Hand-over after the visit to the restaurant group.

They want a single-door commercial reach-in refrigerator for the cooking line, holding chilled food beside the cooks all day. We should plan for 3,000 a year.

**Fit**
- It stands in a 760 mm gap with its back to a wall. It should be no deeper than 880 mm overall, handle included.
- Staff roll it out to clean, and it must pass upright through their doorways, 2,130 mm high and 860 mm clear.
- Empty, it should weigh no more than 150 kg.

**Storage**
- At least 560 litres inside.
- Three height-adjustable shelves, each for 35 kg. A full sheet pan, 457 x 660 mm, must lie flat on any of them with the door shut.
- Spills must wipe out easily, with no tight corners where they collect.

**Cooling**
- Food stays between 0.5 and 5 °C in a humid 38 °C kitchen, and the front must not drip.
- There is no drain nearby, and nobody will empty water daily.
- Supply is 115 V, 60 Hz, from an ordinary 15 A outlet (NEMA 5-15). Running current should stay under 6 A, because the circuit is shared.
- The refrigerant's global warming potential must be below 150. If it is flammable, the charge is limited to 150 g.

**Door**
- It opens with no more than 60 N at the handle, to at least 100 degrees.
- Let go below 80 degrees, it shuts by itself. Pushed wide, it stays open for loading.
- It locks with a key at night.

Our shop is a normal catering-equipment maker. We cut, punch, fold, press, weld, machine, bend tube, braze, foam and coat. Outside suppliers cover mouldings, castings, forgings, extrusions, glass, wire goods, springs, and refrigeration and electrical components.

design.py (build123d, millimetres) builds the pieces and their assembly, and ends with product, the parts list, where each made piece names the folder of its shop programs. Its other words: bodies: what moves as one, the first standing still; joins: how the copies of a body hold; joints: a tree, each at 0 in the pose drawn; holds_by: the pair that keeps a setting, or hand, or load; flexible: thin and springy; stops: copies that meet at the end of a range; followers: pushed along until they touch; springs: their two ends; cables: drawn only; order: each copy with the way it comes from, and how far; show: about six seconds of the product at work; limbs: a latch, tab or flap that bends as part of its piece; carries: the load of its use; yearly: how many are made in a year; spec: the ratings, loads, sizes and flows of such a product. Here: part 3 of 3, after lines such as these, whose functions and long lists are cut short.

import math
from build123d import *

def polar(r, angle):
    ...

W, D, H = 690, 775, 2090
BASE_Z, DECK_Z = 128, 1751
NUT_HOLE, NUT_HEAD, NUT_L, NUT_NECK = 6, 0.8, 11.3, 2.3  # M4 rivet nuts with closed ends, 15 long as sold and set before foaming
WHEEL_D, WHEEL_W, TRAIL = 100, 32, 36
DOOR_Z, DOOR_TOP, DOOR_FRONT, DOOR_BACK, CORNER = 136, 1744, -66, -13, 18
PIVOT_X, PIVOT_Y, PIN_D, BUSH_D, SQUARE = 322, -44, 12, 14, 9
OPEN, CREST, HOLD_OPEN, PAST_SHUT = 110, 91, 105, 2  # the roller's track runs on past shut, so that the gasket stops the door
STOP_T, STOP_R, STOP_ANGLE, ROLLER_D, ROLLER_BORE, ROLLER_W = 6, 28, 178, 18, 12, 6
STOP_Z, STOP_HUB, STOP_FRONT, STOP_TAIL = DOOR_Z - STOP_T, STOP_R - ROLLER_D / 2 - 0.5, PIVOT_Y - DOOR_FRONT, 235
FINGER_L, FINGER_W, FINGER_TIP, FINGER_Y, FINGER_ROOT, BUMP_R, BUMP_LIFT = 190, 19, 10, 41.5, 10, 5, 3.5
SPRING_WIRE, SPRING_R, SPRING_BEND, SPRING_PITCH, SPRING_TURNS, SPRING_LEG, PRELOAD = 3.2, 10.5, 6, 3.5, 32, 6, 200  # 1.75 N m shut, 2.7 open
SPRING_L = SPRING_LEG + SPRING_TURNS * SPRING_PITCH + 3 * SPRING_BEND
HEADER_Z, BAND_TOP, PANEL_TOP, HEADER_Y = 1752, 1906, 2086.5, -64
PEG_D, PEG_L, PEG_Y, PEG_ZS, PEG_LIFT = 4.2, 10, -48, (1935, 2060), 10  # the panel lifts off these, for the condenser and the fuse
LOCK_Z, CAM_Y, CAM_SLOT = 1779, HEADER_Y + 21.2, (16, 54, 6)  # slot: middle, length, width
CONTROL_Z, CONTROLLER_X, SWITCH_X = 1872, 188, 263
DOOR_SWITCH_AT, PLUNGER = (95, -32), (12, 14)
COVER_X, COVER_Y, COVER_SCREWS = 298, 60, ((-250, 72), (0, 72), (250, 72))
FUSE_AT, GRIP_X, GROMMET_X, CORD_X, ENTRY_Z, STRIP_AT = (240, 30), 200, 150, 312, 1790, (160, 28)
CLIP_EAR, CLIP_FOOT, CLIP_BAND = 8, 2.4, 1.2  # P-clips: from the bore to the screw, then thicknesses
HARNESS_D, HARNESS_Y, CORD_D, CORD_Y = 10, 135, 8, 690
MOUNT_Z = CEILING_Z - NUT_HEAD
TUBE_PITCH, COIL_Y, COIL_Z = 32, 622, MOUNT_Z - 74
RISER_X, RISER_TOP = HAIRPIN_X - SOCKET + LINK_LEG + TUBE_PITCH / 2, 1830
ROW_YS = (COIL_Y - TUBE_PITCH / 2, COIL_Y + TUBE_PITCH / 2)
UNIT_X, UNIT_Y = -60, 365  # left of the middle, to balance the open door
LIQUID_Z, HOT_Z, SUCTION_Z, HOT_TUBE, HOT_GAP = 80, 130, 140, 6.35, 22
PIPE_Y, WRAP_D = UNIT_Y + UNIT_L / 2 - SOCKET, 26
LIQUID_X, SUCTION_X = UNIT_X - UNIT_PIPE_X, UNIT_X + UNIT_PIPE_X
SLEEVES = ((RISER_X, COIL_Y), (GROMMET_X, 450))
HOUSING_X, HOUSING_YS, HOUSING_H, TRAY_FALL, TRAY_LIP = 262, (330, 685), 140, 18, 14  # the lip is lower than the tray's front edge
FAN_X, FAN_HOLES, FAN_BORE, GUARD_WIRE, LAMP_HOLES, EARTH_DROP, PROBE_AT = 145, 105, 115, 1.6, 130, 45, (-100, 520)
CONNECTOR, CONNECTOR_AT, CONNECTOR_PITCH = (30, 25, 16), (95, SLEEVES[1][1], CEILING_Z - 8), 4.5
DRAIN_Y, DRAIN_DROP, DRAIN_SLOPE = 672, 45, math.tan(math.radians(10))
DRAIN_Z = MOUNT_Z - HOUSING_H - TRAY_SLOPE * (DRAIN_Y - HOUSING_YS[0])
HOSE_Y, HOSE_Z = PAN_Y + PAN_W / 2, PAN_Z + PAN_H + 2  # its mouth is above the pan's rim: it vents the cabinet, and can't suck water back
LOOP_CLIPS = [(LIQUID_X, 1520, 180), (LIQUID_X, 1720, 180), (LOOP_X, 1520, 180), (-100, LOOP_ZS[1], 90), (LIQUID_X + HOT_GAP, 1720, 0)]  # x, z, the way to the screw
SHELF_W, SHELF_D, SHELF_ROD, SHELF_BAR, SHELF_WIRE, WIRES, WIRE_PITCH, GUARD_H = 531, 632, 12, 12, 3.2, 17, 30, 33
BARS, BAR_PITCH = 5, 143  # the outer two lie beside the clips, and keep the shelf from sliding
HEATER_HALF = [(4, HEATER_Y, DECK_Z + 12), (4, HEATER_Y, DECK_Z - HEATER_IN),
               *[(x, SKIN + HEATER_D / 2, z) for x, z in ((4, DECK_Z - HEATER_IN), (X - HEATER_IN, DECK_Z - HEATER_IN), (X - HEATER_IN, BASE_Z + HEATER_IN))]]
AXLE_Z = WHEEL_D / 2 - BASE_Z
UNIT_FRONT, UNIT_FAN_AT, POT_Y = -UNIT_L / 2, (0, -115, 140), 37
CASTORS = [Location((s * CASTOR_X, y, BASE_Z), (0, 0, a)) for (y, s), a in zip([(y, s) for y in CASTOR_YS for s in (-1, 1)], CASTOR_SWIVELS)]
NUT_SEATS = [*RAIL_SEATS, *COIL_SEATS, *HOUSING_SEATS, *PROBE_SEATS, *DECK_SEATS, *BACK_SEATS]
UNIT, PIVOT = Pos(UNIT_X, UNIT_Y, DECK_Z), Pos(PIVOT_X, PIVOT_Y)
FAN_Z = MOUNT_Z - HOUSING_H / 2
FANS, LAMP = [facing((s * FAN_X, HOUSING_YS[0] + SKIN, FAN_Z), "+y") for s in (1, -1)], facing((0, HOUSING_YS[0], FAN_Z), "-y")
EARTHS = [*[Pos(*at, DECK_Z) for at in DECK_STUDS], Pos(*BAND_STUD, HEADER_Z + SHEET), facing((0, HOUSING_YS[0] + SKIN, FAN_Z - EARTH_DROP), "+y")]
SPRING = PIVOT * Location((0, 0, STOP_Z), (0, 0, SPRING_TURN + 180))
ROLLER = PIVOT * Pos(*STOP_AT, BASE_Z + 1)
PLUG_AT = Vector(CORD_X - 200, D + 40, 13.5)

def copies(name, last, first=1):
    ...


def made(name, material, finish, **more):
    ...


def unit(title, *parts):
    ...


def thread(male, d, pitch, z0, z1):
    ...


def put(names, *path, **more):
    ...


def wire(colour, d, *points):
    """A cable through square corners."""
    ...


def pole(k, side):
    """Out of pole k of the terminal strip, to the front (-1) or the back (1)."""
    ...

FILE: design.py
def terminal(k, row=-1):
    x, z = CONTROLLER_X + 7 * k - 24.5, CONTROL_Z + 7 * row
    return (x, HEADER_Y + 57, z), (x, 12 + 4 * k, z), (x - 30, 12 + 4 * k, z - 45)


def tab(column, row):
    x, z = SWITCH_X + 5.5 * column, CONTROL_Z + 10 * row
    return (x, HEADER_Y + 24, z), (x, 12 + 6 * row, z), (x - 10, 12 + 6 * row, z - 60)

def door_tab(side):
    x, y = DOOR_SWITCH_AT[0] + 6 * side, DOOR_SWITCH_AT[1]
    return (x, y, HEADER_Z + 29), (x, y, HEADER_Z + 60), (x, 15, HEADER_Z + 60)

def fuse_tab(side):
    return [(FUSE_AT[0] + 4 * side, FUSE_AT[1], BAND_TOP - drop) for drop in (34, 70)]


def heater_lead(side):
    x, y, z = HEATER_HALF[0]
    return (side * x, y, z), (side * x, y, z + 50 + 4 * side), (100, y, z + 50 + 4 * side)


def earth(k):
    return [tuple((EARTHS[k] * Pos(x, 0, z)).position) for x, z in ((18, 2.8), (28, 2.8), (32, 24))]


def outlet(k):
    """Through the grommet and the harness clip."""
    (x, z), clip = polar(3.7, 36 * k), DECK_Z + NUT_HEAD + CLIP_BAND + HARNESS_D / 2
    return [(GROMMET_X + x, y, high + z) for y, high in ((35, ENTRY_Z), (85, ENTRY_Z), (HARNESS_Y - 20, clip), (HARNESS_Y + 20, clip))]


def to_motor(k):
    x, y, z = UNIT_X + 12 * (k - 1), UNIT_Y + POT_Y + 106, DECK_Z + (148, 148, 116)[k]
    return *outlet(k), (115 + 3 * k, y + 18, ENTRY_Z), (x, y + 18, ENTRY_Z), (x, y + 18, z), (x, y, z)


def socket(k, side):
    """Out of the housing's connector, toward the sleeve (1) or the housing (-1)."""
    x, y, z = CONNECTOR_AT
    return [(x + side * reach, y + CONNECTOR_PITCH * (k - 5), z) for reach in (CONNECTOR[0] / 2 - 5, CONNECTOR[0] / 2 + 10)]


def to_inside(k, *end):
    x, y = polar(1.8, 90 * k)
    x, y = x + SLEEVES[1][0], y + SLEEVES[1][1] + TUBE_PITCH * (0.5 if k > 5 else -0.5)
    return *outlet(k), (x, y - 40, ENTRY_Z), (x, y, ENTRY_Z), (x, y, CONNECTOR_AT[2] - 10), *end


def fan_lead(k, side):
    y = HOUSING_YS[0] + 8 + 4 * k
    return (side * (FAN_X - 59.8), y, FAN_Z), (side * 60, y, FAN_Z), (side * 50, y, FAN_Z - 15)


def lamp_lead(k):
    return [(4 * (k - 6.5), HOUSING_YS[0] + y, FAN_Z) for y in (6, 40)]


def to_probe(k):
    x, y, z = PROBE_AT[0] - 38, PROBE_AT[1] + 2.4 * (k - 8.5), MOUNT_Z - 3.5
    return to_inside(k, (x - 25, y - 30, z - 20), (x - 25, y, z - 6), (x, y, z))


SS430, SS304, GALVANISED, S235, ALUMINIUM = "stainless steel 430", "stainless steel 304", "galvanised steel DX51D", "mild steel S235", "aluminium 5052-H32"
STEEL, ZINC, BLACK, GREY = "stainless steel", "zinc steel", "black plastic", "light grey plastic"
CASTOR = "swivel castor 100 x 32, polyurethane tread, stem M12 x 25 with thread lock, 150 kg"
CORD_END, CORD_Z = ((GRIP_X, COVER_Y - 13, ENTRY_Z), (GRIP_X, COVER_Y - 24, ENTRY_Z)), DECK_Z + NUT_HEAD + CLIP_BAND + CORD_D / 2
HOUSING_WIRES = {3: ("blue", terminal(3), fan_lead(3, 1)), 4: ("white", pole(4, 1), fan_lead(4, 1)), 5: ("green", earth(1), earth(3)), 6: ("black", door_tab(-1), lamp_lead(6)), 7: ("white", pole(4, 1), lamp_lead(7))}
SHELF_PARTS = [(f"Shelf frame-{n + 1}", copies("Shelf bar", (BARS + 1) * (n + 1), (BARS + 1) * n + 1), copies("Shelf wire", WIRES * (n + 1), WIRES * n + 1)) for n in range(3)]
WALL_NUTS, CEILING_NUTS, DECK_NUTS, BACK_NUTS = [copies("Rivet nut", last, first) for first, last in ((1, 16), (17, 25), (26, 30), (31, len(NUT_SEATS)))]
EARTH_STEPS = [[put(f"Earth {part}-{k + 1}", tuple(at.z_axis.direction * 30)) for part in ("terminal", "washer", "nut")] for k, at in enumerate(EARTHS)]
SEAL_SIDES = [("Side", 1), ("Side", 2), ("Cross", 1), ("Cross", 2)]
CASTOR_SETS = [[f"{end} castor {part}-{k}" for part in ("head", "fork", "wheel")] for end in ("Front", "Rear") for k in (1, 2)]
DOOR = ["Door pan-1", "Bottom channel-1", "Top channel-1", "Inner panel-1", "Door foam-1", "Door patch-1", "Handle-1", "Handle plate-1", "Pivot plate-1", "Spring cup-1", "Keeper-1", "Stop bar-1", "Stop plate-1",
        *[f"{side} {part}-{k}" for side, k in SEAL_SIDES for part in ("retainer", "gasket", "magnet")],
        *[name for piece in ("Handle screw, thread lock", "Pivot bush", "Stop screw, thread lock") for name in copies(piece, 2)]]
FRONT, REAR, LEFT, RIGHT, ABOVE, BELOW = [lambda far, way=way: [far * v for v in way] for way in ((0, -1, 0), (0, 1, 0), (-1, 0, 0), (1, 0, 0), (0, 0, 1), (0, 0, -1))]

product = {
    "name": "Single-door reach-in refrigerator",
    "yearly": 3000,
    "pieces": dict([
        *[made(name, SS430, STEEL) for name in ("Left side", "Right side", "Front rail", "Door pan", "Bottom channel", "Top channel", "Header panel", "Rear guard")],
        *[made(name, SS304, STEEL) for name in ("Liner wall", "Liner floor", "Liner ceiling", "Inner panel", "Fan housing", "Left housing side", "Right housing side", "Spout",
                                               "Condensate pan", "Pan end", "Shelf rail", "Shelf clip", "Pivot pin", "Stop pin")],
        *[made(name, GALVANISED, ZINC) for name in ("Back", "Base", "Roof deck", "Control cover")],
        *[made(name, S235, ZINC) for name in ("Castor rail", "Unit rail", "Hinge plate", "Handle plate", "Pivot plate", "Stop bar")],
        *[made(name, "structural steel S355", ZINC) for name in ("Top bracket", "Bottom bracket")],
        *[made(name, S235, "light grey paint") for name in ("Shelf frame", "Shelf bar", "Shelf wire")],
        *[made(name, "copper", "copper") for name in ("Capillary", "Suction line")],
        *[made(name, "copper", "black paint") for name in ("Hairpin", "Return bend", "Riser", "Hot gas loop")],  # epoxy, against food acids
        *[made(name, "ABS", BLACK) for name in ("Left cap", "Right cap", "Keeper", "Spring cup")],
        *[made(name, "ABS", GREY) for name in ("Side breaker", "Cross breaker", "Side retainer", "Cross retainer")],
        *[made(name, "TPE", "#4a4c44 plastic") for name in ("Side gasket", "Cross gasket")],
        *[made(name, "foam", "#e6d9a8 plastic") for name in ("Cabinet foam", "Door foam")],  # rigid polyurethane of 45 kg/m3
        *[made(name, ALUMINIUM, "black paint") for name in ("Left end plate", "Right end plate")],
        made("Handle", "PA6-GF30", BLACK), made("Stop plate", "spring steel", "blackened steel"), made("Arbor", "acetal (POM)", "white plastic"),
        *[made(name, "stainless steel 420", STEEL) for name in ("Closer shaft", "Roller")],
        made("Sleeve", "PVC", GREY), made("Control band", "steel DC01", "black paint"), made("Trim", "aluminium 6063-T6", "aluminium"),
        made("Fin stack", "aluminium 1050-H14", "black paint"), made("Reducer", "brass C360", "brass"), made("Closer spring", "spring steel", "blackened steel"),
        *[(f"{name} screw", {"bought": f"ISO7045 M4x{length}", "finish": STEEL})
          for length, names in ((8, ("Coil", "Housing", "Probe", "Pan", "Guard", "Rail", "Cover")), (10, ("Clip",)), (12, ("Earth", "Lamp"))) for name in names],
        *[(name, {"bought": size}) for name, size in (("Cap screw", "TAPPING 4.2x32"), ("Strip screw", "TAPPING 2.2x9.5"), ("Header screw", "ISO7045 M4x6"), ("Clinch nut", "CLINCH M4"),
                                                      ("Earth stud", "STUD M4x12"), ("Panel peg", "STANDOFF M3x10"), ("Hinge washer", "ISO7089 M6"))],
        *[(f"{name} screw, thread lock", {"bought": size}) for name, size in (("Hinge", "ISO4017 M6x20"), ("Unit", "ISO4017 M8x12"), ("Stop", "ISO10642 M5x16"), ("Shaft", "ISO7380 M5x10"))],
        ("Handle screw, thread lock", {"bought": "ISO7045 M5x35", "finish": "blackened steel"}),
        *[(name, {"bought": size, "finish": STEEL}) for name, size in (("Fan screw", "ISO7045 M4x16"), ("Fan nut", "ISO10511 M4"), ("Lamp nut", "ISO10511 M4"), ("Earth nut", "ISO4032 M4"))],
        *[item for end, title in (("Front", CASTOR + ", brake"), ("Rear", CASTOR)) for item in unit(
            title, (f"{end} castor head", ZINC, "#8a7a3a paint", 82, thread(True, 12, 1.75, 0, 25)), (f"{end} castor fork", ZINC, "#8a7a3a paint", 218), (f"{end} castor wheel", "TPU", "#24201c plastic", 230))],
        *unit("refrigeration condensing unit R290, 115 V, 295 W input, 550 W at -10 C, with overload protector", ("Condenser", ZINC, "black paint", 6350), ("Condenser fan", "aluminium", "aluminium", 120),
              ("Compressor", S235, "black paint", 9000), ("Start relay", "pa66", BLACK, 90),
              *[(name, "copper", "copper", grams) for name, grams in (("Discharge pipe", 24), ("Condenser inlet", 48), ("Liquid line", 140), ("Suction pipe", 38), ("Process tube", 12))]),
        *unit("mains axial fan 120 x 120 x 38, 115 V 20 W, 185 m3/h", ("Evaporator fan", "die-cast aluminium", "black paint", 341), ("Evaporator fan rotor", "pa6", "dark grey plastic", 209)),
        *unit("panel refrigeration controller 71 x 29, 115 V, relays 16 A and 8 A", ("Controller", "PC-ABS V0", "#26292c plastic", 150), ("Controller display", "pc", "#2a0c0c plastic", 2)),
        *unit("lit rocker switch 31 x 25, cut-out 28.5 x 22, 2-pole, 16 A, 125 V, green", ("Power switch", "pa66", BLACK, 9), ("Power switch rocker", "pc", "#30d030 plastic", 3)),
        *unit("refrigerator door switch, sprung ramp plunger, 8 mm stroke, opens after 1.5, 125 V 1 A, sealed", ("Door switch", "pa66", BLACK, 8), ("Door switch plunger", "acetal (POM)", BLACK, 2)),
        *unit("cam lock 19 x 20, cam 45", ("Lock barrel", "zinc die-cast", "chrome", 21, thread(True, 19, 1, 0, -20)), ("Lock plug", "zinc die-cast", ZINC, 28), ("Lock nut", ZINC, ZINC, 3, thread(False, 19, 1, 0, 3))),
        *unit("blind rivet nut M4, flat head 9 x 0.8, closed end, sheet 0.5-3, stainless", ("Rivet nut", SS304, STEEL, 2, thread(False, 4, 0.7, -NUT_NECK, 2 - NUT_L))),
        *unit("silicone heater wire 115 V 15 W, 4.5 m, on aluminium tape, with cold leads", ("Frame heater", "silicone", "white plastic", 60)),
        *unit("corrugated TPE drain hose 12 x 16 with a soft cuff, least bend radius 20, 0.19 m", ("Drain hose", "TPE", "white plastic", 20)),
        *unit("sealed 5-pole plug and socket, 250 V 5 A, with a self-adhesive holder", ("Housing connector", "pa66", "white plastic", 9)),
        *unit("snap-in panel fuse holder with a 5 x 20 fuse, T10 A 250 V", ("Fuse holder", "pbt-gf30", BLACK, 7)),
        *unit("stainless wire finger guard, 120 mm, holes 105 apart", ("Fan guard", SS304, STEEL, 38)),
        *[item for name, d in (("P-clip", CORD_D), ("Harness clip", HARNESS_D), ("Suction clip", WRAP_D), ("Loop clip", HOT_TUBE))
          for item in unit(f"nylon P-clip {d} mm, 10 wide, M4, black, for 120 C", (name, "pa66", BLACK, d / 10, {"flexible": True}))],
        *unit("stainless spring lock washer M4, DIN 127 B, 4.1 x 7.6 x 0.9", ("Earth washer", SS304, STEEL, 0.2)),
        *unit("self-adhesive closed-cell foam tape 50 x 3, 4 m", ("Suction wrap", "foam", BLACK, 32)),
        *unit("self-adhesive closed-cell foam tape 50 x 3, 0.3 m", ("Inlet wrap", "foam", BLACK, 3)),
        *unit("one-part polyurethane gun foam, 0.15 litre", ("Sleeve foam", "polyurethane resin", "#e6d9a8 plastic", 5)),
        *unit("self-adhesive aluminium patch, 60 across", ("Pour patch", "aluminium", "aluminium", 2)),
        *unit("self-adhesive aluminium patch, 36 across", ("Door patch", "aluminium", "aluminium", 1)),
        *unit("terminal strip, 4 poles, 2.5 mm2, 450 V, 24 A", ("Terminal strip", "pa6", "white plastic", 4), ("Terminal strip tubes", "brass", "brass", 5)),
        *unit("moulded three-pin plug to NEMA 5-15P on 3 m of SJT 16/3 cord", ("Mains plug", "pvc", BLACK, 20), ("Mains plug contacts", "brass", "brass", 7)),
        *[item for name, size, grams in (("Pivot bush", "12 x 14 x 9, flange 20", 4), ("Roller bush", "10 x 12 x 7, flange 18", 3))
          for item in unit(f"flanged composite bush {size}", (name, "mild steel strip with sintered bronze and PTFE lining", "tin-plated steel", grams))],
        *unit("shim ring 12 x 18 x 1, stainless, DIN 988", ("Thrust washer", SS304, STEEL, 1)),
        *unit("flexible magnetic strip 9 x 3, 20 N/m, 1.56 m", ("Side magnet", "rubber", BLACK, 150)),
        *unit("flexible magnetic strip 9 x 3, 20 N/m, 0.64 m", ("Cross magnet", "rubber", BLACK, 60)),
        *unit("spring pin ISO 8752 5 x 30", ("Cross pin", "spring steel", "blackened steel", 3)),
        *unit("large washer ISO 7093 M5", ("Shaft washer", ZINC, ZINC, 1.5)),
        *unit("sealed LED cabinet lamp 115 V 3 W", ("LED lamp", "pc", "white plastic", 45)),
        *unit("NTC temperature probe 10k, plastic-sheathed, with mounting eye", ("Air probe", "pa66", BLACK, 8)),
        *unit("insulated ring terminal for an M4 earth stud", ("Earth terminal", "copper", "tin", 1)),
        *unit("snap-in cord grip for a 14 x 12.6 hole and 8 mm cord", ("Cord grip", "pa6", BLACK, 2)),
        *unit("push-in rubber grommet for a 20 mm hole, 20 x 15, 1 mm panel", ("Grommet", "rubber", BLACK, 2)),
    ]),
    "bodies": {"cabinet": ["Base-1"], "door": DOOR, "lock": ["Lock plug-1"], "rocker": ["Power switch rocker-1"], "plunger": ["Door switch plunger-1"], "roller": ["Roller-1", "Roller bush-1"],
               "condenser fan": ["Condenser fan-1"], "evaporator fan 1": ["Evaporator fan rotor-1"], "evaporator fan 2": ["Evaporator fan rotor-2"],
               **{f"{part} {k + 1}": [names[i]] for k, names in enumerate(CASTOR_SETS) for i, part in ((1, "fork"), (2, "wheel"))}},
    "joins": [
        # spot welds; the liner's laps are seam-welded and watertight
        *[[a, b, "weld"] for a in ("Left side-1", "Right side-1") for b in ("Base-1", "Roof deck-1", "Back-1")],
        *[[a, b, "weld"] for a, b in (("Back-1", "Base-1"), ("Back-1", "Roof deck-1"), ("Front rail-1", "Base-1"), ("Front rail-2", "Roof deck-1"), ("Liner floor-1", "Liner wall-1"),
                                      ("Liner ceiling-1", "Liner wall-1"), ("Bottom channel-1", "Door pan-1"), ("Top channel-1", "Door pan-1"))],
        # resistance-welded crossings and butts
        *[[bar, frame, "weld"] for frame, bars, _ in SHELF_PARTS for bar in bars[:BARS]],
        *[[name, other, "weld"] for frame, bars, wires in SHELF_PARTS for name in wires for other in (frame, *bars)],
        # watertight TIG seams
        *[[name, "Fan housing-1", "weld"] for name in ("Spout-1", "Left housing side-1", "Right housing side-1")],
        *[[name, "Condensate pan-1", "weld"] for name in copies("Pan end", 2)],
        # the foam bonds to all that it meets
        *[[f"{side} retainer-{k}", "Inner panel-1", "glue"] for side, k in SEAL_SIDES],  # taped on, and then foamed in
        *[[f"Sleeve foam-{k}", f"Sleeve-{k}", "glue"] for k in (1, 2)],
        *[["Cabinet foam-1", name, "glue"] for name in ("Left side-1", "Right side-1", "Back-1", "Base-1", "Roof deck-1", "Liner wall-1", "Liner floor-1", "Liner ceiling-1",
                                                        *copies("Sleeve", 2), *copies("Side breaker", 2), *copies("Cross breaker", 2))],
        *[["Door foam-1", name, "glue"] for name in ("Door pan-1", "Inner panel-1", "Bottom channel-1", "Top channel-1", "Spring cup-1")],
        # tape holds the trim and what is foamed in, while blind bolts set and shut the tapped plates; sealant beds the breakers and the hose; patches and wraps are self-adhesive
        *[[a, b, "glue"] for a, b in (("Castor rail-1", "Base-1"), ("Castor rail-2", "Base-1"), ("Unit rail-1", "Roof deck-1"), ("Unit rail-2", "Roof deck-1"), ("Hinge plate-1", "Roof deck-1"),
                                      ("Handle plate-1", "Door pan-1"), ("Pivot plate-1", "Top channel-1"), ("Spring cup-1", "Bottom channel-1"), ("Keeper-1", "Top channel-1"), ("Stop bar-1", "Bottom channel-1"),
                                      ("Side breaker-1", "Liner wall-1"), ("Side breaker-2", "Liner wall-1"), ("Cross breaker-1", "Liner floor-1"), ("Cross breaker-2", "Liner ceiling-1"),
                                      ("Trim-1", "Control band-1"), ("Drain hose-1", "Cabinet foam-1"), ("Pour patch-1", "Back-1"), ("Door patch-1", "Bottom channel-1"), ("Housing connector-1", "Liner ceiling-1"),
                                      ("Frame heater-1", "Left side-1"), ("Frame heater-1", "Right side-1"), ("Suction wrap-1", "Suction line-1"), ("Inlet wrap-1", "Riser-2"))],
        ["Drain hose-1", "Spout-1", "press"],  # pushed on; it is pulled off from inside to take the housing down
        ["Controller display-1", "Controller-1", "glue"],  # the window is part of the unit as sold
        *[[name, sheet, "crimp"] for names, sheet in ((WALL_NUTS, "Liner wall-1"), (CEILING_NUTS, "Liner ceiling-1"), (BACK_NUTS, "Back-1"), (DECK_NUTS, "Roof deck-1")) for name in names],
        *[[name, "Hot gas loop-1", "clamp"] for name in copies("Loop clip", len(LOOP_CLIPS))], ["Suction clip-1", "Suction wrap-1", "clamp"],
        *[[f"{side} gasket-{k}", f"{side} retainer-{k}", "snap"] for side, k in SEAL_SIDES],
        *[[f"Side gasket-{a}", f"Cross gasket-{b}", "weld"] for a in (1, 2) for b in (1, 2)],  # hot-plate welded mitres
        *[[name, other, "crimp"] for name in copies("Hairpin", 4) for other in ("Fin stack-1", "Left end plate-1", "Right end plate-1")],  # by expanding
        # the circuit is brazed by torch with a hard filler, not soft-soldered
        *[[f"Return bend-{a}", f"Hairpin-{b}", "solder"] for a, b in ((1, 1), (1, 2), (2, 3), (2, 4), (3, 2), (3, 4))],
        *[[a, b, "solder"] for a, b in (("Riser-1", "Hairpin-1"), ("Riser-2", "Hairpin-3"), ("Reducer-1", "Riser-2"), ("Capillary-1", "Reducer-1"), ("Suction line-1", "Riser-1"), ("Capillary-1", "Suction line-1"),
                                        ("Capillary-1", "Liquid line-1"), ("Suction line-1", "Suction pipe-1"), ("Hot gas loop-1", "Discharge pipe-1"), ("Hot gas loop-1", "Condenser inlet-1"))],
        *[[a, b, "press"] for a, b in (("Pivot bush-1", "Pivot plate-1"), ("Pivot bush-2", "Stop plate-1"), ("Pivot pin-1", "Top bracket-1"), ("Stop pin-1", "Bottom bracket-1"), ("Cross pin-1", "Closer shaft-1"),
                                       ("Roller bush-1", "Roller-1"), ("Earth stud-1", "Roof deck-1"), ("Earth stud-2", "Roof deck-1"), ("Earth stud-3", "Control band-1"))],
        *[[name, "Control band-1", "press"] for name in (*copies("Clinch nut", 6), *copies("Panel peg", 4))],
        ["Header panel-1", "Control band-1", "rests"],
        *[[name, "Control band-1", "snap"] for name in ("Controller-1", "Power switch-1", "Door switch-1")],  # the controller's two ratchet brackets are drawn as wedges
        *[[name, "Control cover-1", "snap"] for name in ("Cord grip-1", "Grommet-1", "Fuse holder-1")],
        ["Grommet-2", "Roof deck-1", "snap"], ["Grommet-3", "Back-1", "snap"],
        *[[f"Shelf clip-{k + 1}", f"Shelf rail-{k % 4 + 1}", "rests"] for k in range(12)],
        *[[f"Shelf frame-{k // 4 + 1}", f"Shelf clip-{k + 1}", "rests"] for k in range(12)],
    ],
    "joints": [
        {"name": "door", "type": "hinge", "on": "cabinet", "moves": "door", "at": [PIVOT_X, PIVOT_Y, DOOR_Z], "axis": [0, 0, 1], "range": [0, OPEN]},  # shut, the magnets hold it
        {"name": "door switch", "type": "slide", "on": "cabinet", "moves": "plunger", "at": [*DOOR_SWITCH_AT, HEADER_Z], "axis": [0, 0, 1], "range": [-4, 4]},
        {"name": "roller", "type": "hinge", "on": "cabinet", "moves": "roller", "at": tuple(ROLLER.position), "axis": [0, 0, 1]},
        {"name": "lock", "type": "hinge", "on": "cabinet", "moves": "lock", "at": [0, HEADER_Y, LOCK_Z], "axis": [0, 1, 0], "range": [0, 90], "holds_by": ["Lock plug-1", "Lock barrel-1"]},  # its key and wafers are not drawn
        {"name": "power", "type": "hinge", "on": "cabinet", "moves": "rocker", "at": [SWITCH_X, HEADER_Y, CONTROL_Z], "axis": [-1, 0, 0], "range": [0, 16], "holds_by": ["Power switch rocker-1", "Power switch-1"]},
        {"name": "condenser fan", "type": "hinge", "on": "cabinet", "moves": "condenser fan", "at": tuple(UNIT.position + UNIT_FAN_AT), "axis": [0, 1, 0]},
        *[{"name": f"evaporator fan {k + 1}", "type": "hinge", "on": "cabinet", "moves": f"evaporator fan {k + 1}", "at": tuple(at.position), "axis": [0, 1, 0]} for k, at in enumerate(FANS)],
        *[{"name": f"swivel {k + 1}", "type": "hinge", "on": "cabinet", "moves": f"fork {k + 1}", "at": tuple(at.position), "axis": [0, 0, 1]} for k, at in enumerate(CASTORS)],
        *[{"name": f"wheel {k + 1}", "type": "hinge", "on": f"fork {k + 1}", "moves": f"wheel {k + 1}", "at": tuple((at * Pos(TRAIL, 0, AXLE_Z)).position), "axis": tuple(at.y_axis.direction)} for k, at in enumerate(CASTORS)],
    ],
    "stops": [{"joint": "door", "at": OPEN, "between": ["Stop plate-1", "Roller-1"]}],
    "limbs": [{"name": "hold-open", "of": "Stop plate-1", "box": [[-FINGER_L, STOP_HUB + 1, -1], [10, FINGER_Y + 1, STOP_T + 1]],
               "at": [PIVOT_X - FINGER_L, PIVOT_Y + FINGER_Y - FINGER_W / 2, STOP_Z + STOP_T / 2], "axis": [0, 0, 1], "range": [0, 1.1]}],
    "followers": [{"joint": "hold-open", "between": ["hold-open", "Roller-1"], "toward": -1}, {"joint": "door switch", "between": ["Door switch plunger-1", "Top channel-1"], "toward": -1}],
    "springs": [{"copy": "Closer spring-1", "from": ["cabinet", tuple((SPRING * Pos(SPRING_R, -SPRING_BEND, SPRING_L - SPRING_BEND)).position)], "to": ["door", tuple((SPRING * Pos(SPRING_R, SPRING_BEND, 0)).position)]}],

    "cables": [  # the roof's wires run in a braided sleeve that is not drawn
        wire("black", CORD_D, PLUG_AT + (46, 0, 0), PLUG_AT + (200, 0, 0), (CORD_X, PLUG_AT.Y, ENTRY_Z), (CORD_X, CORD_Y + 65, ENTRY_Z), (CORD_X, CORD_Y + 20, CORD_Z),
             (CORD_X, 260, CORD_Z), (GRIP_X, 160, CORD_Z), (GRIP_X, 110, ENTRY_Z), CORD_END[0]),
        *[wire(colour, 2.2, *start, *end[::-1]) for colour, start, end in (
            ("black", CORD_END, pole(1, 1)), ("white", CORD_END, pole(2, 1)), ("green", CORD_END, earth(0)),  # supply
            ("black", pole(1, -1), fuse_tab(-1)), ("black", fuse_tab(1), tab(-1, 0)), ("white", pole(2, -1), tab(1, 0)),  # the live core is fused, and both are switched
            ("black", tab(-1, 1), terminal(1)), ("white", tab(1, 1), pole(3, -1)), ("white", pole(3, -1), pole(4, -1)), ("white", pole(4, -1), terminal(6)),
            ("black", terminal(1), door_tab(1)), ("black", terminal(1), heater_lead(1)), ("white", pole(4, -1), heater_lead(-1)),
            ("green", earth(1), earth(2)), ("green", earth(3), fan_lead(5, 1)),
            *[(colour, fan_lead(k, 1), fan_lead(k, -1)) for colour, k in (("blue", 3), ("white", 4), ("green", 5))],
            *[(colour, socket(k, -1), end) for k, (colour, _, end) in HOUSING_WIRES.items()])],
        *[wire(colour, 2.2, *start, *to_inside(k, *socket(k, 1)[::-1])) for k, (colour, start, _) in HOUSING_WIRES.items()],
        *[wire(colour, 2.2, *start, *end) for colour, start, end in (
            ("red", terminal(4), to_motor(0)), ("white", pole(3, 1), to_motor(1)), ("green", earth(1), to_motor(2)),
            ("grey", terminal(5, 1), to_probe(8)), ("grey", terminal(6, 1), to_probe(9)))],
    ],

    "order": [  # wiring, charging and the leak test have no steps
        {"group": "roof", "steps": [put("Roof deck-1"), put("Front rail-2", BELOW(60)), put(copies("Earth stud", 2), BELOW(30)), put([*DECK_NUTS, "Grommet-2"], ABOVE(18)), put([*copies("Unit rail", 2), "Hinge plate-1"], BELOW(40))]},
        {"group": "liner", "steps": [put("Liner wall-1"), put("Liner floor-1", BELOW(40)), put("Liner ceiling-1", ABOVE(40))]},
        {"group": "back", "steps": [put("Back-1"), put(BACK_NUTS[:-1], REAR(18)), put(BACK_NUTS[-1], FRONT(18))]},
        put("Base-1"), put("Front rail-1", ABOVE(60)), put(copies("Castor rail", 2), ABOVE(40)), put("@back", REAR(60)), put("Left side-1", LEFT(80)), put("@roof", RIGHT(750)), put("Right side-1", RIGHT(80)),
        put("Frame heater-1", in_place="threaded"), put("@liner", FRONT(780)), put(WALL_NUTS[:8], RIGHT(18)), put(WALL_NUTS[8:], LEFT(18)), put(CEILING_NUTS, BELOW(18)),
        put(copies("Side breaker", 2), FRONT(60)), put(copies("Cross breaker", 2), FRONT(60)), put(copies("Sleeve", 2), ABOVE(420)), put("Cabinet foam-1", in_place="poured"), put("Pour patch-1", REAR(20)),
        *[put(names, BELOW(40)) for names in CASTOR_SETS],
        {"group": "coil", "steps": [put("Fin stack-1"), put("Left end plate-1", LEFT(30)), put("Right end plate-1", RIGHT(30)), put(copies("Hairpin", 4), LEFT(425)),  # then the hairpins are expanded, and their mouths sized
                                    put(copies("Return bend", 3), RIGHT(30)), put(copies("Riser", 2), RIGHT(30)), put("Reducer-1", ABOVE(20))]},
        put("@coil", BELOW(160), FRONT(750)), put(copies("Coil screw", 4), BELOW(200)),
        # in the shop the unit is bolted down first, and the soft lines are sprung into its sockets
        {"group": "lines", "steps": [put("Suction line-1"), put("Capillary-1", BELOW(20))]}, put("@lines", ABOVE(25), FRONT(30), ABOVE(300)),
        put(["Condenser-1", "Condenser fan-1", "Compressor-1", "Start relay-1", "Discharge pipe-1", "Condenser inlet-1", "Liquid line-1", "Suction pipe-1", "Process tube-1"], FRONT(25), ABOVE(400)),
        put(copies("Unit screw, thread lock", 4), ABOVE(30)), put("Hot gas loop-1", REAR(250)), put(copies("Loop clip", len(LOOP_CLIPS)), in_place="opened"), put(copies("Clip screw", 3 + len(LOOP_CLIPS), 4), REAR(30)),
        put("Air probe-1", BELOW(30), FRONT(600)), put("Probe screw-1", BELOW(30)), put("Housing connector-1", BELOW(30), FRONT(500)),
        {"group": "housing", "steps": [put("Fan housing-1"), put("Left housing side-1", LEFT(30)), put("Right housing side-1", RIGHT(30)), put("Spout-1", BELOW(30)),
                                       *[put([f"Evaporator fan-{k}", f"Evaporator fan rotor-{k}"], ABOVE(150)) for k in (1, 2)], put(copies("Fan guard", 2), FRONT(20)), put(copies("Fan screw", 8), FRONT(30)),
                                       put(copies("Fan nut", 4), REAR(12), LEFT(20), ABOVE(150)), put(copies("Fan nut", 8, 5), REAR(12), RIGHT(20), ABOVE(150)),
                                       put("LED lamp-1", FRONT(30)), put(copies("Lamp screw", 2), FRONT(30)), put(copies("Lamp nut", 2), REAR(20)), put("Earth screw-1", FRONT(20)), *EARTH_STEPS[3]]},
        put("@housing", BELOW(160), FRONT(750)), put(copies("Housing screw", 4), BELOW(160)),
        {"group": "pan", "steps": [put("Condensate pan-1"), put("Pan end-1", LEFT(20)), put("Pan end-2", RIGHT(20))]},
        put("Drain hose-1", in_place="threaded"), put("@pan", BELOW(90), REAR(90)), put(copies("Pan screw", 2), REAR(30)), put("Rear guard-1", REAR(75)), put(copies("Guard screw", 4), REAR(30)),
        put(copies("Shelf rail", 2), RIGHT(40), FRONT(750)), put(copies("Shelf rail", 4, 3), LEFT(40), FRONT(750)), put(copies("Rail screw", 8), RIGHT(18)), put(copies("Rail screw", 16, 9), LEFT(18)),
        *[put([f"Shelf clip-{4 * n + k}" for n in range(3) for k in ks], ABOVE(5.5), way(30)) for ks, way in (((1, 2), RIGHT), ((3, 4), LEFT))],
        *[step for frame, bars, wires in SHELF_PARTS for step in (
            {"group": frame[:-2] + " " + frame[-1], "steps": [put(frame), put(bars[:BARS], ABOVE(20)), put(wires, ABOVE(50)), put(bars[BARS], ABOVE(20))]}, put(f"@{frame[:-2]} {frame[-1]}", ABOVE(25), FRONT(750)))],
        {"group": "closer", "steps": [put("Stop plate-1"), put("Pivot bush-2", BELOW(20)), put("Closer shaft-1", ABOVE(30)), put("Arbor-1", ABOVE(140)), put("Closer spring-1", ABOVE(150)), put("Cross pin-1", RIGHT(40))]},
        # each magnet slides into its own strip before the four mitres are welded
        {"group": "gasket", "steps": [step for side, k in SEAL_SIDES for step in (put(f"{side} gasket-{k}", REAR(30)), put(f"{side} magnet-{k}", in_place="threaded"))]},
        {"group": "top hinge", "steps": [put("Top bracket-1"), put("Pivot pin-1", ABOVE(30))]},
        {"group": "roller", "steps": [put("Roller-1"), put("Roller bush-1", BELOW(20))]},
        {"group": "bottom hinge", "steps": [put("Bottom bracket-1"), put("Stop pin-1", BELOW(30)), put("@roller", ABOVE(20))]},
        {"group": "door", "steps": [
            put("Door pan-1"), put("Bottom channel-1", BELOW(40)), put("Top channel-1", ABOVE(40)), put(["Pivot plate-1", "Keeper-1"], BELOW(40), LEFT(40), REAR(80)),
            put(["Spring cup-1", "Stop bar-1"], ABOVE(40), LEFT(40), REAR(80)), put("Handle plate-1", REAR(80)), put("Inner panel-1", REAR(30)), put(copies("Side retainer", 2), REAR(30)), put(copies("Cross retainer", 2), REAR(30)),
            put("Door foam-1", in_place="poured"), put("Door patch-1", BELOW(20)), put("Pivot bush-1", ABOVE(20)), put("Handle-1", FRONT(40)), put(copies("Handle screw, thread lock", 2), FRONT(50)), put("@gasket", REAR(30)),
            put("@closer", BELOW(160)), put(copies("Stop screw, thread lock", 2), BELOW(20)), put("Thrust washer-1", BELOW(20)),
            put("@bottom hinge", BELOW(20)),  # on the tip of its square, it is turned by PRELOAD to wind the spring and then pushed into the track
            put("Shaft washer-1", BELOW(20)), put("Shaft screw, thread lock-1", BELOW(20)), put("@top hinge", ABOVE(30))]},
        put("@door", FRONT(250)), put(copies("Hinge screw, thread lock", 3), BELOW(30)),
        put(copies("Hinge washer", 3), ABOVE(25), LEFT(40), ABOVE(350)), put(copies("Hinge screw, thread lock", 6, 4), ABOVE(25), LEFT(40), ABOVE(350)),
        {"group": "header", "steps": [
            put("Control band-1"), put(copies("Clinch nut", 6), FRONT(20)), put(copies("Panel peg", 2), LEFT(20)), put(copies("Panel peg", 4, 3), RIGHT(20)), put("Earth stud-3", BELOW(20)), *EARTH_STEPS[2], put("Trim-1", FRONT(20)),
            put("Lock barrel-1", FRONT(30)), put("Lock nut-1", REAR(30)), put("Lock plug-1", REAR(40)),  # the plug comes in its barrel, and only the cam goes on from behind
            put(["Controller-1", "Controller display-1"], FRONT(80)), put(["Power switch-1", "Power switch rocker-1"], FRONT(40)), put(["Door switch-1", "Door switch plunger-1"], BELOW(50)),
            put("Left cap-1", LEFT(60)), put("Right cap-1", RIGHT(60)), put(copies("Cap screw", 2), RIGHT(40)), put(copies("Cap screw", 4, 3), LEFT(40))]},
        put("@header", ABOVE(1), FRONT(100)), put(copies("Header screw", 6), REAR(30)),
        put(["Terminal strip-1", "Terminal strip tubes-1"], ABOVE(400)), put(copies("Strip screw", 2), ABOVE(30)), *EARTH_STEPS[0], *EARTH_STEPS[1],
        {"group": "cover", "steps": [put("Control cover-1"), put(["Cord grip-1", "Grommet-1"], REAR(50)), put("Fuse holder-1", ABOVE(50))]},
        put("@cover", ABOVE(400)), put(copies("Cover screw", 3), ABOVE(30)), put("Grommet-3", REAR(20)), put(["Mains plug-1", "Mains plug contacts-1"], REAR(50)),
        put(["Harness clip-1", "P-clip-1"], ABOVE(30)), put(copies("Clip screw", 2), ABOVE(30)), put(copies("Sleeve foam", 2), in_place="poured"), put(["Suction wrap-1", "Inlet wrap-1"], in_place="wound"),
        put("Suction clip-1", in_place="opened"), put("Clip screw-3", FRONT(30)), put("Header panel-1", ABOVE(PEG_LIFT), FRONT(60)),
    ],
    "show": [{"move": {"power": 16}, "seconds": 0.4}, {"light": True, "seconds": 0.3}, {"move": {"door": HOLD_OPEN}, "seconds": 1.6},
             {"move": {"evaporator fan 1": 1080, "evaporator fan 2": 1080, "condenser fan": 720}, "seconds": 1.5, "steady": True}, {"move": {"door": 0}, "seconds": 1.6}, {"move": {"lock": 90}, "seconds": 0.6}],
    "carries": [{"on": copies("Shelf wire", 3 * WIRES), "newtons": 3 * 390}],
    "spec": {"volts": 115, "watts": 355, "size": [W, None, H], "hot": {"Frame heater-1": 45}, "flows": [
        {"of": "water", "bar": 0, "in": [0, DRAIN_Y, DRAIN_Z - 12], "out": [0, HOSE_Y, HOSE_Z + 1.5], "bore": 8},
        {"of": "refrigerant R290", "bar": 10, "in": [RISER_X, ROW_YS[1], RISER_TOP - 25], "out": [SUCTION_X, PIPE_Y + 2, DECK_Z + SUCTION_Z], "bore": 6}]},
}
